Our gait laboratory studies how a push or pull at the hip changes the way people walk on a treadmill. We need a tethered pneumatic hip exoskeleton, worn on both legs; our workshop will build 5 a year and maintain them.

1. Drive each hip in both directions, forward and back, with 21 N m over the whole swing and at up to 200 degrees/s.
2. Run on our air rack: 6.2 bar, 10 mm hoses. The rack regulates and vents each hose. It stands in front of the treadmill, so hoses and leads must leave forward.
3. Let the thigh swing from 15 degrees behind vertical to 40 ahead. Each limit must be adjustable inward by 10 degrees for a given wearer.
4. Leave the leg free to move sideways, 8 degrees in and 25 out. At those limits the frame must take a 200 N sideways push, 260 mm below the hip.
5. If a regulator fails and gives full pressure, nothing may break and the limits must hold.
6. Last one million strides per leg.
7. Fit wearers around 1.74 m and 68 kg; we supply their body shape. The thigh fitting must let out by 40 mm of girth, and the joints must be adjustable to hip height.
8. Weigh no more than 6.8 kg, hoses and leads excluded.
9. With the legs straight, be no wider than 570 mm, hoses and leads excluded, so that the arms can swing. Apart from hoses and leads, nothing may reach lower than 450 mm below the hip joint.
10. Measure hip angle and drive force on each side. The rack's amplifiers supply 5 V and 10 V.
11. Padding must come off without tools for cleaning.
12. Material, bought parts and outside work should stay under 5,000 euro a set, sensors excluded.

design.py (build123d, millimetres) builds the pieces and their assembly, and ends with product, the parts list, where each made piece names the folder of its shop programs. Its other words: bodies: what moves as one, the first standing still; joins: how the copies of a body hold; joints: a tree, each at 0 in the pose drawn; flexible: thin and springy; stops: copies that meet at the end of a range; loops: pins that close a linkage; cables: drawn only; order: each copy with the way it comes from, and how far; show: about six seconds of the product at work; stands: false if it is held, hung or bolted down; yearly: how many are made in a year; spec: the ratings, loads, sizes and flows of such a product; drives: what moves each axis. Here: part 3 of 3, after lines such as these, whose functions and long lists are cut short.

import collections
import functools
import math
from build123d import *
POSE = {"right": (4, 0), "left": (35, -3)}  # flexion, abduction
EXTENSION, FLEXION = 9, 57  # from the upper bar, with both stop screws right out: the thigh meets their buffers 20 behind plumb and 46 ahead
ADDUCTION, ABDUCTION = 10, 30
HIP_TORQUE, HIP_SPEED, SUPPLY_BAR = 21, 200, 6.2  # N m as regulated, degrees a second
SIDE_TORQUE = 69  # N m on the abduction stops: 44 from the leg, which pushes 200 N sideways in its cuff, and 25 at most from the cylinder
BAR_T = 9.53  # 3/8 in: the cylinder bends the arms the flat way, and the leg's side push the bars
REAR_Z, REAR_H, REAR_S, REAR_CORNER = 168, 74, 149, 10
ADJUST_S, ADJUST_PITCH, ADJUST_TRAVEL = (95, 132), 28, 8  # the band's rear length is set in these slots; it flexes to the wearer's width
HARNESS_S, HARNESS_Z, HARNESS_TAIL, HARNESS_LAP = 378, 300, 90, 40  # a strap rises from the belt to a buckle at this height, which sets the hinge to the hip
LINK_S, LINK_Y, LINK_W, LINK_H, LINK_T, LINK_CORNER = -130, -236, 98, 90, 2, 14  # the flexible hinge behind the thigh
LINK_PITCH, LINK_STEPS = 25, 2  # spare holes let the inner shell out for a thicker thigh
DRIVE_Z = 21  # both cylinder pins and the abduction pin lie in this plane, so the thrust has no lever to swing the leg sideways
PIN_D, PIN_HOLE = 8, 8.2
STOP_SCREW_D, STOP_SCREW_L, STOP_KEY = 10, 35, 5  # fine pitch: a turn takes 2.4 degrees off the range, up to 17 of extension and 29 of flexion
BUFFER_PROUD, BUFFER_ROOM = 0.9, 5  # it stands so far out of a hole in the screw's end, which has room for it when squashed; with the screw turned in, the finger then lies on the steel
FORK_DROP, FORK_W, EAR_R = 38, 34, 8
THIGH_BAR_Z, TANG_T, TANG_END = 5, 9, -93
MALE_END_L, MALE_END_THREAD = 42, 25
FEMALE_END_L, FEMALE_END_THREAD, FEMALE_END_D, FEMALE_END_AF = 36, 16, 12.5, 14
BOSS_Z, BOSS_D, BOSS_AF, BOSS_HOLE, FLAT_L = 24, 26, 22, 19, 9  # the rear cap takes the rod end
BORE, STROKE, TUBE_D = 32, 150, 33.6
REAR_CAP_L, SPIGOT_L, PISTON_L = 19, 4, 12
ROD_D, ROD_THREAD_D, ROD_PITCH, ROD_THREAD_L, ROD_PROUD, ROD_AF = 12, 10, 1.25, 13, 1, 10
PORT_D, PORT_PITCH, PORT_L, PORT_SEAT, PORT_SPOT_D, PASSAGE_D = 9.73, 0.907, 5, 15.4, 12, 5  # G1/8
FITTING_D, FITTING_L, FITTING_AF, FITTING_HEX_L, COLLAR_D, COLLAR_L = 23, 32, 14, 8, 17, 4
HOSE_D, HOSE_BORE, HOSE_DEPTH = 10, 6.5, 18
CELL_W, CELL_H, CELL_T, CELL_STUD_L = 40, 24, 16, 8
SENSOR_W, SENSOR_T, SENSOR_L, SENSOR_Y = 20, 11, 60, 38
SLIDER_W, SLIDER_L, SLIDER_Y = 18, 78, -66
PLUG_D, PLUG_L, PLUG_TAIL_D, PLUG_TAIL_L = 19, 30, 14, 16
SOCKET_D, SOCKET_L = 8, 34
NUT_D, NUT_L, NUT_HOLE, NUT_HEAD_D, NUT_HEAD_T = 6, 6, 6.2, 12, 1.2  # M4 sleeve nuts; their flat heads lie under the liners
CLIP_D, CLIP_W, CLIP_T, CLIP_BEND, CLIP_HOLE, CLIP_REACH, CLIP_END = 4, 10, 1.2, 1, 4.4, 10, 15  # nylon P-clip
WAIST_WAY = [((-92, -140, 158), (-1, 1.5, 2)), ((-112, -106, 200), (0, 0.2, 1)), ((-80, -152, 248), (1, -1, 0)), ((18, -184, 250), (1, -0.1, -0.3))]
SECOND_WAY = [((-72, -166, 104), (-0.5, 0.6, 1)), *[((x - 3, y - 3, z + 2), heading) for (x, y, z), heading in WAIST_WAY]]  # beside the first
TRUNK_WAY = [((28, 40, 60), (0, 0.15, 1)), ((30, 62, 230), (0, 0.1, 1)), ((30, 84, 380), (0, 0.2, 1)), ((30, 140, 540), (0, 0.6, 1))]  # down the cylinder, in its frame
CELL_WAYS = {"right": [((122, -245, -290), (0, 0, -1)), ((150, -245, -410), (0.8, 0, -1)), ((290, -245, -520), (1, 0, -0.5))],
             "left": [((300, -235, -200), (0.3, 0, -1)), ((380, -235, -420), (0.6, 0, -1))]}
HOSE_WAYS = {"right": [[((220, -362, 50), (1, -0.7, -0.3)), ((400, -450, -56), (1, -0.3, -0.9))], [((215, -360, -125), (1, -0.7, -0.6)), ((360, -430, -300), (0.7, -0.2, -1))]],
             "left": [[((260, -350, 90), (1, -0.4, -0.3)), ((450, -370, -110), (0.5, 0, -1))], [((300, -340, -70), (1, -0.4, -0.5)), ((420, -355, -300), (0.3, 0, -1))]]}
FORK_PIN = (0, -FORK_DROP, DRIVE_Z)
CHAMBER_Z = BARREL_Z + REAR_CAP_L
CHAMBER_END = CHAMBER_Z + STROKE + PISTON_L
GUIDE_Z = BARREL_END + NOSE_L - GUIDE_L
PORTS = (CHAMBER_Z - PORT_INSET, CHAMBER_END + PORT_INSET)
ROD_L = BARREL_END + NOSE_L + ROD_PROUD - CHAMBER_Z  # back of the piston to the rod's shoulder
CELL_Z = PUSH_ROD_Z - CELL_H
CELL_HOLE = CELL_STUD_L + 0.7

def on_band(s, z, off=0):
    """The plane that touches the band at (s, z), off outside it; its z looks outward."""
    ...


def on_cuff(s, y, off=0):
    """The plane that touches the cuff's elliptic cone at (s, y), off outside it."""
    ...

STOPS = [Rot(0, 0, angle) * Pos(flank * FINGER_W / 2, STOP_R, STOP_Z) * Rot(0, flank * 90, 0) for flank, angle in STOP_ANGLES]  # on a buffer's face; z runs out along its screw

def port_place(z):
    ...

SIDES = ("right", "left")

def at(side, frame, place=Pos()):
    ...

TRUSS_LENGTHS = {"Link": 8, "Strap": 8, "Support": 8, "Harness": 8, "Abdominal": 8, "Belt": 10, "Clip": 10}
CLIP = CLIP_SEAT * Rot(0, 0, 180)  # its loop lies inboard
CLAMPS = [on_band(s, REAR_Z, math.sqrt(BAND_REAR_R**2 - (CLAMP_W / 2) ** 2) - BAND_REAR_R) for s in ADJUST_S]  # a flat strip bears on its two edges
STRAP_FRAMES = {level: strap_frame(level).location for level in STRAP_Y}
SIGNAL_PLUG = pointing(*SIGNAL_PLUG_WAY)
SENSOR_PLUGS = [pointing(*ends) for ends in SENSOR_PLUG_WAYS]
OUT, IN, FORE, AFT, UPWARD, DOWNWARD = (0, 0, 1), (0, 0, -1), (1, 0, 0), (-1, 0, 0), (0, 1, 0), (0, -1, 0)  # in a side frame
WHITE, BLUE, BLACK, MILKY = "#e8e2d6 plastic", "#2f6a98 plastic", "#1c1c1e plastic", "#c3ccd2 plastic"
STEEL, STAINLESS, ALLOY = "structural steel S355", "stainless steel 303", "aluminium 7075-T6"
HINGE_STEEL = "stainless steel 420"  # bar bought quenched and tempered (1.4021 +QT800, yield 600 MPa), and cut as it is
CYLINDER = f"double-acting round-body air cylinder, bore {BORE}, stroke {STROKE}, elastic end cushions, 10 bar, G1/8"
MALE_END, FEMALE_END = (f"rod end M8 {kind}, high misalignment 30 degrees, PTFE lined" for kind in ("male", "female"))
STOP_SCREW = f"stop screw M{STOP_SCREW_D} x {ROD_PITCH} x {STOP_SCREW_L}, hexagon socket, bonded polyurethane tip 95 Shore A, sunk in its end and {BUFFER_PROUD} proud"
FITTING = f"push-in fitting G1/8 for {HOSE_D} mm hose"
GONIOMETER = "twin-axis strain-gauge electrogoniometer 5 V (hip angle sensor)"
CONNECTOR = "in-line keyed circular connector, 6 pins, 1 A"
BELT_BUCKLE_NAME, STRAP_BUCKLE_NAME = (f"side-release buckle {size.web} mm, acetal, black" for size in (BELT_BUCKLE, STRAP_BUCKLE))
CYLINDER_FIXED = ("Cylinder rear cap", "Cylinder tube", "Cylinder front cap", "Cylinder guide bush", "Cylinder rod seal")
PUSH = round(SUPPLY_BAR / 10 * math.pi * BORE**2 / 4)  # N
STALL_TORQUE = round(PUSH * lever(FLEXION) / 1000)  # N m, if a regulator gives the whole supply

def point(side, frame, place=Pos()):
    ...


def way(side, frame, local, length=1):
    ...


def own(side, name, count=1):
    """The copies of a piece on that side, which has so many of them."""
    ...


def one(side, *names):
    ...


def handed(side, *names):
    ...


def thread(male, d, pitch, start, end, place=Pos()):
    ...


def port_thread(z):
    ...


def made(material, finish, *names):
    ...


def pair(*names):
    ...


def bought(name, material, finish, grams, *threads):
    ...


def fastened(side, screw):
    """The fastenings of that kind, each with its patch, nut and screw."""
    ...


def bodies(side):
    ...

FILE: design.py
def joins(side):
    belt, (upper_bar, thigh_bar) = {"right": "Fixed belt-1", "left": "Adjusting belt-1"}[side], handed(side, "Upper bar", "Thigh bar")
    return [
        *[[patch, f"{f.liner}-1", "glue"] for name in TRUSS_LENGTHS for f, patch, *_ in fastened(side, name)],  # the loop ring's adhesive back
        [*one(side, "Harness strap"), belt, "sew"], [*one(side, "Shoulder loop"), *handed(side, "Shoulder strap"), "sew"],
        *[[tab, strap, "sew"] for tab, strap in zip(own(side, "Strap tab", 2), one(side, "Upper strap", "Lower strap"))],
        *[[cheek, bar, "weld"] for level, bar in (("Upper", upper_bar), ("Lower", thigh_bar)) for cheek in own(side, f"{level} cheek", 2)],  # 3 mm fillets, left undrawn
        [*one(side, "Seat doubler"), *handed(side, "Pelvic shell"), "weld"],  # hot-plate welded over its whole face
        *[[sleeve, plastic, "press"] for sleeve in own(side, "Seat sleeve", 3) for plastic in (*handed(side, "Pelvic shell"), *one(side, "Seat doubler"))],
        *[[buffer, stop_screw, "glue"] for buffer, stop_screw in zip(own(side, "Stop buffer", 2), own(side, "Stop screw", 2))],  # bonded by its maker
        [*one(side, "Hinge pin"), *handed(side, "Hinge body"), "press"], [*one(side, "Hinge bush", "Hinge head"), "press"], [*one(side, "Abduction pin", "Hinge head"), "press"],
        *[[bush, *one(side, "Knuckle"), "press"] for bush in own(side, "Knuckle bush", 2)],
        *[[standoff, own(side, "Width clamp", 2)[k // 2], "press"] for k, standoff in enumerate(own(side, "Width standoff", 4))],  # self-clinching
        [*one(side, "Cylinder guide bush", "Cylinder front cap"), "press"],
        *[[*one(side, "Cylinder wrap", name), "glue"] for name in CYLINDER_FIXED[:3]],
        [*one(side, "Goniometer fixed block"), upper_bar, "glue"], [*one(side, "Goniometer sliding block"), thigh_bar, "glue"]]  # double-sided tape, peeled off to reach the screw under it


def joints(side):
    """The stops end every move: over both whole ranges the cylinder's pins are 358 to 500 apart, and its stroke allows 353 to 503."""
    flexion, abduction = POSE[side]
    return [
        {"name": f"{side} hip", "type": "hinge", "on": "pelvis", "moves": f"{side} head", "at": point(side, "hinge"), "axis": [0, -1, 0], "range": [-EXTENSION - flexion, FLEXION - flexion],
         "after": {f"{side} abduction": 0}},  # the wearer's thigh keeps the free hinge where it is
        {"name": f"{side} abduction", "type": "hinge", "on": f"{side} head", "moves": f"{side} thigh", "at": point(side, "head", Pos(FORK_PIN)), "axis": list(-Plane(at(side, "head")).x_dir),
         "range": [-ADDUCTION - abduction, ABDUCTION - abduction], "holds_by": "load"},  # it swings free, and the wearer's thigh holds it
        {"name": f"{side} swivel", "type": "ball", "on": "pelvis", "moves": f"{side} barrel", "at": point(side, "barrel"), "axis": way(side, "barrel", OUT)},
        {"name": f"{side} stroke", "type": "slide", "on": f"{side} barrel", "moves": f"{side} rod", "at": point(side, "barrel", Pos(0, 0, GUIDE_Z)), "axis": way(side, "barrel", OUT)}]


def stops(side):
    hip, abduction = joints(side)[:2]
    return [*[{"joint": hip["name"], "at": end, "between": [*one(side, "Hinge head"), buffer]} for end, buffer in zip(hip["range"], own(side, "Stop buffer", 2))],
            *[{"joint": abduction["name"], "at": end, "between": one(side, "Knuckle", "Hinge head")} for end in abduction["range"]]]


def put(side, names, frame, local, travel):
    return {"put": names if isinstance(names, list) else [names], "from": way(side, frame, local), "travel": travel}


def fasten(side, screw, *which):
    """Patch and sleeve nut go in from the wearer's side, and the screw from outside."""
    return [put(side, copy, f.frame, f.seat.z_dir * sense, 20)
            for k, (f, *names) in enumerate(fastened(side, screw)) if k in which or not which for copy, sense in zip(names, (-1, -1, 1))]


def threaded(*names):
    return [{"put": [name], "in_place": "threaded"} for name in names]


def bracket_steps(side, level, bar, frame):
    cheeks = own(side, f"{level} cheek", 2)
    return [{"put": handed(side, bar)}, put(side, cheeks[0], frame, OUT, 30), put(side, cheeks[1], frame, IN, 70)]


def thigh_steps(side):
    straps = []
    for k, (level, frame) in enumerate(STRAP_FRAMES.items()):
        tab, loop, *buckle = (own(side, name, 2)[k] for name in ("Strap tab", "Strap loop", "Cuff buckle socket", "Cuff buckle plug"))
        straps += [put(side, tab, "thigh", Plane(frame).z_dir, 20), put(side, buckle, "thigh", FORE, 30),
                   *threaded(loop, *one(side, f"{level.title()} strap")), *fasten(side, "Strap", k, k + 2)]
    return [{"group": f"{side} thigh", "steps": [
        *bracket_steps(side, "Lower", "Thigh bar", "thigh"),
        put(side, handed(side, "Outer cuff"), "thigh", IN, 40), put(side, own(side, "Cuff plate", 3), "thigh", IN, 100), put(side, own(side, "Cuff screw, thread lock", 3), "thigh", IN, 100),
        put(side, handed(side, "Inner cuff"), "thigh", IN, 100), put(side, handed(side, "Cuff link"), "thigh", on_cuff(LINK_S - LINK_PITCH, LINK_Y).z_dir, 60), *fasten(side, "Link"),
        *straps,
        *[{"put": handed(side, liner), "path": [way(side, "thigh", lift, 20), way(side, "thigh", UPWARD, 400)]} for liner, lift in (("Outer liner", IN), ("Inner liner", OUT))]]}]


def hip_steps(side):
    bushes, washers = own(side, "Knuckle bush", 2), own(side, "Thrust washer", 2)
    stop_screws = [put(side, copy, "hinge", Plane(place).z_dir, 40)
                   for place, *unit, lock_nut in zip(STOPS, *[own(side, name, 2) for name in ("Stop screw", "Stop buffer", "Stop nut")]) for copy in (unit, lock_nut)]
    return [
        {"group": f"{side} upper bracket", "steps": bracket_steps(side, "Upper", "Upper bar", "hinge")},
        {"group": f"{side} knuckle", "steps": [{"put": one(side, "Knuckle")}, put(side, bushes[0], "thigh", FORE, 20), put(side, bushes[1], "thigh", AFT, 20)]},
        {"group": f"{side} head", "steps": [{"put": one(side, "Hinge head")}, put(side, one(side, "Hinge bush"), "head", OUT, 20), put(side, f"@{side} knuckle", "head", DOWNWARD, 40),
                                           {"put": one(side, "Abduction pin"), "from": list(Plane(at(side, "head")).x_dir), "travel": 40}]},
        {"group": f"{side} hip", "steps": [
            {"put": handed(side, "Hinge body")}, put(side, one(side, "Hinge pin"), "hinge", IN, 30),
            put(side, washers[0], "hinge", OUT, 20), put(side, f"@{side} head", "hinge", OUT, 30), put(side, washers[1], "hinge", OUT, 20),
            put(side, one(side, "Hinge cap"), "hinge", OUT, 20), put(side, one(side, "Cap screw, thread lock"), "hinge", OUT, 20), *stop_screws,
            put(side, one(side, "Hinge guard"), "hinge", OUT, 20), put(side, own(side, "Guard screw, thread lock", 2), "hinge", OUT, 20),
            put(side, f"@{side} upper bracket", "hinge", OUT, 30), put(side, own(side, "Hinge screw, thread lock", 2), "hinge", IN, 30),
            put(side, f"@{side} thigh", "thigh", DOWNWARD, 60), put(side, own(side, "Knuckle screw, thread lock", 2), "thigh", OUT, 30)]}]


def actuator_steps(side):
    jam_nuts = own(side, "Jam nut", 2)
    return [{"group": f"{side} actuator", "steps": [
        {"put": [*one(side, *CYLINDER_FIXED, "Cylinder piston", "Cylinder rod"), *own(side, "Cylinder piston seal", 2)]},
        {"put": one(side, "Cylinder wrap"), "in_place": "wound"},
        *[put(side, list(unit), "ports", UPWARD, 20) for unit in zip(own(side, "Port fitting", 2), own(side, "Fitting collar", 2))],
        put(side, jam_nuts[0], "barrel", IN, 20), put(side, one(side, "Upper rod end", "Upper rod end ball"), "barrel", IN, 40),
        *[put(side, copy, "rod", OUT, 30) for copy in (*one(side, "Rod nut", "Load cell", "Push rod"), jam_nuts[1])],
        put(side, one(side, "Lower rod end", "Lower rod end ball"), "rod", OUT, 30)]}]


def clamp_steps(side):
    return [{"group": f"{side} clamp {k + 1}", "steps": [{"put": [own(side, "Width clamp", 2)[k]]}, put(side, own(side, "Width standoff", 4)[2 * k:2 * k + 2], "pelvis", -clamp.z_dir, 20)]}
            for k, clamp in enumerate(CLAMPS)]


def seat_steps(side):
    return [{"group": f"{side} shell", "steps": [{"put": handed(side, "Pelvic shell")}, put(side, one(side, "Seat doubler"), "hinge", IN, 100), put(side, own(side, "Seat sleeve", 3), "hinge", OUT, 20)]}]


def shell_steps(side):
    """The half shell is clamped to the rear plate, and takes its leg."""
    steps = [put(side, f"@{side} shell", "pelvis", -on_band(ADJUST_S[1], REAR_Z).z_dir, 60)]
    for k, clamp in enumerate(CLAMPS):
        steps += [put(side, f"@{side} clamp {k + 1}", "pelvis", -clamp.z_dir, 20),
                  *[put(side, own(side, name, 4)[2 * k:2 * k + 2], "pelvis", clamp.z_dir, 20) for name in ("Width washer", "Width screw, thread lock")]]
    return [*steps, put(side, f"@{side} hip", "hinge", OUT, 300),
            put(side, one(side, "Anchor plate"), "hinge", IN, 60), put(side, own(side, "Seat screw, thread lock", 3), "hinge", IN, 60)]


def harness_steps(side):
    """A half of the belt is wrapped round its bar and screwed down; the harness is only laid on."""
    out = on_band(HARNESS_S, 0).z_dir
    return [put(side, one(side, "Belt bar"), "pelvis", (0, 0, 1), 60), *fasten(side, "Belt"), put(side, one(side, "Harness buckle socket", "Harness buckle plug"), "pelvis", out, 30),
            *threaded(*one(side, "Harness strap", "Shoulder loop"), *handed(side, "Shoulder strap")), *fasten(side, "Harness")]


def fitting_steps(side):
    """The actuator is pinned into its forks; the sensors follow."""
    steps = [put(side, f"@{side} actuator", "barrel", UPWARD, 80)]
    for k, frame in enumerate(("upper pin", "lower pin")):
        steps += [put(side, own(side, "Spacer", 4)[2 * k:2 * k + 2], frame, FORE, 40), put(side, own(side, "Pivot bolt", 2)[k], frame, OUT, 50), put(side, own(side, "Lock nut", 2)[k], frame, IN, 15)]
    return [*steps, put(side, one(side, "Goniometer fixed block", "Goniometer sliding block"), "hinge", OUT, 30),
            *[put(side, copy, "hinge", OUT, 40) for copy in own(side, "Goniometer connector", 2)], put(side, one(side, "Signal socket", "Signal plug"), "pelvis", (0, -1, 2), 60),
            put(side, one(side, "Lead clip"), "hinge", FORE, 20), put(side, one(side, "Clip screw, thread lock"), "hinge", FORE, 20)]


def cable(side, d, finish, *spots):
    """A cable through (body, frame, point, direction) spots."""
    body = lambda name: name if name == "pelvis" else f"{side} {name}"
    return {"d": d, "finish": finish, "through": [[body(name), point(side, frame, Pos(spot)), way(side, frame, heading)] for name, frame, spot, heading in spots]}


def along(place, z):
    """A spot on the axis of a plug on the pelvis."""
    return "pelvis", "pelvis", (place * Pos(0, 0, z)).position, Plane(place).z_dir

def cables(side):
    free = lambda way: [("pelvis", "pelvis", spot, heading) for spot, heading in way]
    hoses = [cable(side, HOSE_D, "clear", *[("barrel", "ports", (0, PORT_SEAT + out, z), UPWARD) for out in (FITTING_L - HOSE_DEPTH, FITTING_L + 20)], *free(way))
             for z, way in zip(PORTS, HOSE_WAYS[side])]
    return [
        *hoses,
        cable(side, 4, "chrome", ("pelvis", "hinge", (0, SENSOR_Y, BAR_T + SENSOR_T - 2.5), DOWNWARD), ("head", "head", (0, 0, DRIVE_Z + EAR_R), (0, -1, 0.45)),
              ("thigh", "thigh", (0, -FORK_DROP, DRIVE_Z + EAR_R + 4), (0, -1, -0.2)), ("thigh", "thigh", (0, SLIDER_Y, THIGH_BAR_Z + BAR_T + SENSOR_T / 2), DOWNWARD)),
        *[cable(side, 2.5, "grey rubber", ("pelvis", "hinge", (x, SENSOR_Y + SENSOR_L, BAR_T + SENSOR_T / 2), UPWARD), ("pelvis", "hinge", (x - 13, SENSOR_Y + SENSOR_L + rise, BAR_T + out), AFT), along(plug, 0))
          for plug, x, rise, out in zip(SENSOR_PLUGS, (-2, 2), (11, 16), (2, 6))],
        *[cable(side, 3, "black rubber", along(plug, SOCKET_L), *free(way), along(SIGNAL_PLUG * Pos(x, 0), 0)) for plug, way, x in zip(SENSOR_PLUGS, (WAIST_WAY, SECOND_WAY), (-2, 2))],
        cable(side, CLIP_D, "grey rubber", along(SIGNAL_PLUG, PLUG_L + PLUG_TAIL_L),
              *[("pelvis", "hinge", (CLIP * Pos(x, -CLIP_REACH, CLIP_D / 2 + CLIP_T)).position, DOWNWARD) for x in (CLIP_W / 2, -CLIP_W / 2)],
              *[("barrel", "barrel", *spot) for spot in TRUNK_WAY]),  # it hangs from its clip and only lies along the barrel
        cable(side, 3, "light grey rubber", ("rod", "rod", (0, CELL_W / 2, CELL_Z + CELL_H / 2), UPWARD), *free(CELL_WAYS[side]))]


def flows(side):
    """From the end of each hose to its chamber."""
    chambers = (CHAMBER_Z + PASSAGE_D, CHAMBER_END - PASSAGE_D)
    return [{"of": "air", "bar": SUPPLY_BAR, "bore": 4, "in": point(side, "ports", port_place(port) * Pos(0, 0, FITTING_HEX_L)), "out": point(side, "ports", Pos(0, BORE / 3, chamber))}
            for port, chamber in zip(PORTS, chambers)]


def loads(side):
    """The leg against the abduction stops, and the cylinder at the supply's whole pressure: about the hip, in its tube, on each fork, and from the cuff through to the seat."""
    return [{"joint": f"{side} hip", "newton_metres": STALL_TORQUE}, {"joint": f"{side} abduction", "newton_metres": SIDE_TORQUE}, {"in": own(side, "Cylinder tube")[0], "bar": SUPPLY_BAR},
            *[{"on": bolt, "newtons": PUSH, "way": way(side, "barrel", sense), "at": point(side, pin)} for bolt, pin, sense in zip(own(side, "Pivot bolt", 2), ("upper pin", "lower pin"), (IN, OUT))],
            {"on": handed(side, "Thigh bar")[0], "newtons": round(1000 * STALL_TORQUE / -LINK_Y), "way": way(side, "thigh", FORE), "at": point(side, "thigh", Pos(0, LINK_Y, THIGH_BAR_Z + BAR_T / 2))}]


def for_both(items):
    return [item for side in SIDES for item in items(side)]


def stride(right, left, seconds, abduction=0):
    """The hips at these angles of flexion."""
    move = {f"{side} hip": angle - POSE[side][0] for side, angle in zip(SIDES, (right, left))}
    return {"move": {**move, **{f"{side} abduction": abduction - POSE[side][1] for side in SIDES}}, "seconds": seconds}


product = {
    "name": "Tethered pneumatic hip exoskeleton",
    "yearly": 5,
    "stands": False,  # it is worn
    "pieces": {
        **made("PP", WHITE, *pair("Pelvic shell", "Inner cuff", "Cuff link"), "Rear plate", "Back support", "Abdominal plate", "Seat doubler"),
        **made("PP", MILKY, *pair("Outer cuff")),
        **made("foam", BLUE, *pair("Pelvic liner", "Outer liner", "Inner liner"), "Back pad", "Abdominal pad"),
        **made("foam", "#2e2c2c plastic", "Cylinder wrap"),
        **made("fabric", BLACK, *pair("Shoulder strap"), "Shoulder loop", "Harness strap", "Upper strap", "Lower strap", "Strap loop", "Fixed belt", "Adjusting belt"),
        **made("leather", BLACK, "Strap tab"),
        **made("acetal (POM)", BLACK, "Hinge guard"),
        **made(STEEL, "#26221f paint", *pair("Upper bar", "Thigh bar"), "Upper cheek", "Lower cheek"),
        **made(STEEL, "zinc steel", "Anchor plate", "Width clamp", "Cuff plate", "Belt bar"),
        **made(ALLOY, "anodised aluminium", *pair("Hinge body"), "Seat sleeve"),
        **made(HINGE_STEEL, "stainless steel", "Hinge head", "Knuckle", "Hinge pin", "Hinge cap", "Abduction pin"),
        **made(STAINLESS, "stainless steel", "Spacer"),
        **made("steel C45", "blackened steel", "Push rod"),
        "Width standoff": {"bought": "STANDOFF M5x8"},
        "Width washer": bought("heavy washer DIN 7349 M5, 15 x 2", "mild steel S235", "zinc steel", 2.4),
        "Width screw, thread lock": {"bought": "ISO7380 M5x12", "finish": "zinc steel"},
        "Cap screw, thread lock": {"bought": "ISO7380 M6x12", "finish": "zinc steel"},
        "Seat screw, thread lock": {"bought": "ISO4762 M6x25", "finish": "blackened steel"},
        "Cuff screw, thread lock": {"bought": "ISO7380 M5x16", "finish": "blackened steel"},
        "Guard screw, thread lock": {"bought": "ISO7380 M4x8", "finish": "blackened steel"},
        **{f"{use} screw, thread lock": {"bought": "ISO10642 M6x16", "finish": "blackened steel"} for use in ("Hinge", "Knuckle")},
        "Pivot bolt": {"bought": "ISO7380 M8x45", "finish": "blackened steel"},
        "Lock nut": {"bought": "ISO7040 M8"},
        "Jam nut": {"bought": "ISO4035 M8"},
        **{name: {"bought": "ISO4035 M10x1.25", "finish": "blackened steel"} for name in ("Rod nut", "Stop nut")},
        "Stop screw": bought(STOP_SCREW, "alloy steel 42CrMo4", "blackened steel", 17, thread(True, STOP_SCREW_D, ROD_PITCH, BUFFER_PROUD + STOP_SCREW_L, BUFFER_PROUD)),
        "Stop buffer": bought(STOP_SCREW, "TPU", BLACK, 0.05),
        "Hinge bush": bought("sintered bronze bush 12 x 16 x 8, ISO 2795", "sintered bronze", "bronze", 5),
        "Thrust washer": bought("composite thrust washer 12 x 24 x 1.5, PTFE lined", "phosphor bronze", "bronze", 4),
        "Knuckle bush": bought("flanged composite bush 8 x 10 x 9.5, PTFE lined", "phosphor bronze", "bronze", 2.7),
        **{f"{use} screw, thread lock": bought(f"truss-head socket screw M4x{length}", "stainless steel 304", "blackened steel" if use in ("Harness", "Abdominal", "Belt") else "stainless steel", 1.7, thread(True, 4, 0.7, 0, -length))
           for use, length in TRUSS_LENGTHS.items()},
        "Sleeve nut": bought("sleeve nut M4 x 6, slotted flat head 12, tapped through", "stainless steel 303", "stainless steel", 1.6, thread(False, 4, 0.7, NUT_L, -NUT_HEAD_T)),
        "Liner patch": bought("hook-and-loop coins 22 mm, punched: plain hook, self-adhesive loop", "fabric", "white plastic", 0.3),
        "Lead clip": bought("nylon P-clip 4 mm, 10 wide, M4, black", "PA6", BLACK, 0.55) | {"flexible": True},
        "Buckle socket": bought(BELT_BUCKLE_NAME, "acetal (POM)", BLACK, 13),
        "Buckle plug": bought(BELT_BUCKLE_NAME, "acetal (POM)", BLACK, 12),
        **{f"{use} buckle {half}": bought(STRAP_BUCKLE_NAME, "acetal (POM)", BLACK, grams) for use in ("Cuff", "Harness") for half, grams in (("socket", 3.2), ("plug", 2.8))},
        "Upper rod end": bought(MALE_END, "steel C45", "blackened steel", 26, thread(True, PIN_D, 1.25, MALE_END_L - MALE_END_THREAD, MALE_END_L)),
        "Upper rod end ball": bought(MALE_END, "bearing steel 100Cr6", "chrome", 16),
        "Lower rod end": bought(FEMALE_END, "steel C45", "zinc steel", 36, thread(False, PIN_D, 1.25, -FEMALE_END_L, FEMALE_END_THREAD - FEMALE_END_L)),
        "Lower rod end ball": bought(FEMALE_END, "bearing steel 100Cr6", "chrome", 16),
        "Cylinder rear cap": bought(CYLINDER, "aluminium 6061-T6", "black paint", 46, thread(False, PIN_D, 1.25, BOSS_Z, BOSS_Z + BOSS_HOLE), port_thread(PORTS[0])),
        "Cylinder tube": bought(CYLINDER, "stainless steel 304", "stainless steel", 111),
        "Cylinder front cap": bought(CYLINDER, "aluminium 6061-T6", "aluminium", 43, port_thread(PORTS[1])),
        "Cylinder guide bush": bought(CYLINDER, "sintered bronze", "bronze", 6),
        "Cylinder rod seal": bought(CYLINDER, "rubber NBR", "black rubber", 1),
        "Cylinder piston": bought(CYLINDER, "aluminium 6061-T6", "aluminium", 16, thread(False, ROD_THREAD_D, ROD_PITCH, 0, PISTON_L)),
        "Cylinder piston seal": bought(CYLINDER, "rubber NBR", "black rubber", 1.5),
        "Cylinder rod": bought(CYLINDER, "stainless steel 303", "chrome", 174, thread(True, ROD_THREAD_D, ROD_PITCH, PISTON_L, 0), thread(True, ROD_THREAD_D, ROD_PITCH, ROD_L, ROD_L + ROD_THREAD_L)),
        "Port fitting": bought(FITTING, "acetal (POM)", "white plastic", 18, thread(True, PORT_D, PORT_PITCH, 0, -PORT_L)),
        "Fitting collar": bought(FITTING, "acetal (POM)", BLACK, 1),
        "Load cell": bought("S-beam load cell 1 kN, 10 V, M10 x 1.25", "aluminium 7075-T6", "#b79c80 paint", 36,
                            thread(False, ROD_THREAD_D, ROD_PITCH, 0, CELL_HOLE), thread(False, ROD_THREAD_D, ROD_PITCH, CELL_H, CELL_H - CELL_HOLE)),
        "Goniometer fixed block": bought(GONIOMETER, "TPU", "#3f9a6a plastic", 12),
        "Goniometer sliding block": bought(GONIOMETER, "TPU", "#2a8a52 plastic", 13),
        "Goniometer connector": bought("in-line keyed push-pull connector, 4 pins, mated", "PA6", BLACK, 6),
        "Signal socket": bought(CONNECTOR, "PA6", "#d8c832 plastic", 9),
        "Signal plug": bought(CONNECTOR, "PA6", "white plastic", 5)},
    # Buckles, slots and straps are drawn as set, and the cuffs shut: unbuckled, a cuff opens by bending its link
    "bodies": {"pelvis": ["Rear plate-1"], **bodies("right"), **bodies("left")},
    "joins": for_both(joins),
    "joints": for_both(joints),
    "stops": for_both(stops),
    "loops": [{"between": [f"{side} rod", f"{side} thigh"], "type": "ball", "at": point(side, "lower pin"), "axis": way(side, "lower pin", OUT)} for side in SIDES],
    # Rated is the ceiling that the regulators keep; frame, hinge and stops are sized for the peak
    "drives": [{"joint": f"{side} hip", "by": one(side, "Cylinder tube", "Cylinder rod"), "rated": HIP_TORQUE, "peak": STALL_TORQUE, "speed": HIP_SPEED, "brake": False} for side in SIDES],
    # The tank, four proportional regulators, amplifiers, controller and stop buttons stand off the body and are left out; a stop must vent all four chambers.
    # Air, 6.2 bar from the tank: one 10 x 6.5 hose from a regulator to each chamber. The upper port extends the hip, the lower one flexes it.
    # 5 V, 10 mA from the goniometer amplifier: trunk lead, signal plug and socket, a waist lead and a connector for each axis, fixed block; the spring leads on to the sliding block.
    # 10 V, 30 mA from the bridge amplifier: one screened four-core lead to each load cell.
    "cables": for_both(cables),
    "order": [
        *for_both(thigh_steps), *for_both(hip_steps), *for_both(actuator_steps), *for_both(clamp_steps), *for_both(seat_steps),
        {"put": ["Rear plate-1"]}, put("right", "Back support-1", "pelvis", FORE, 60), *for_both(lambda side: fasten(side, "Support")),
        *for_both(shell_steps),
        {"put": ["Abdominal plate-1"], "from": FORE, "travel": 60}, {"put": ["Buckle socket-1", "Buckle plug-1"], "from": FORE, "travel": 40}, *threaded("Fixed belt-1", "Adjusting belt-1"),
        *fasten("right", "Abdominal"), *for_both(harness_steps),
        *[{"put": handed(side, "Pelvic liner"), "path": [way(side, "pelvis", (0.4, 1, 0), 30), [0, 0, 200]]} for side in SIDES],
        {"put": ["Back pad-1"], "path": [[40, 0, 0], [0, 0, 250]]}, {"put": ["Abdominal pad-1"], "path": [[-40, 0, 0], [0, 0, -200]]},
        *for_both(fitting_steps)],
    "show": [stride(-5, 44, 0.5), stride(44, -5, 1), stride(-5, 44, 1), stride(44, -5, 1), stride(0, 0, 0.6), stride(0, 0, 0.7, 18), stride(0, 0, 0.7), {"move": {f"{side} {joint}": 0 for side in SIDES for joint in ("hip", "abduction")}, "seconds": 0.6}],
    "spec": {"grams": 6800, "flows": for_both(flows), "loads": for_both(loads)}}
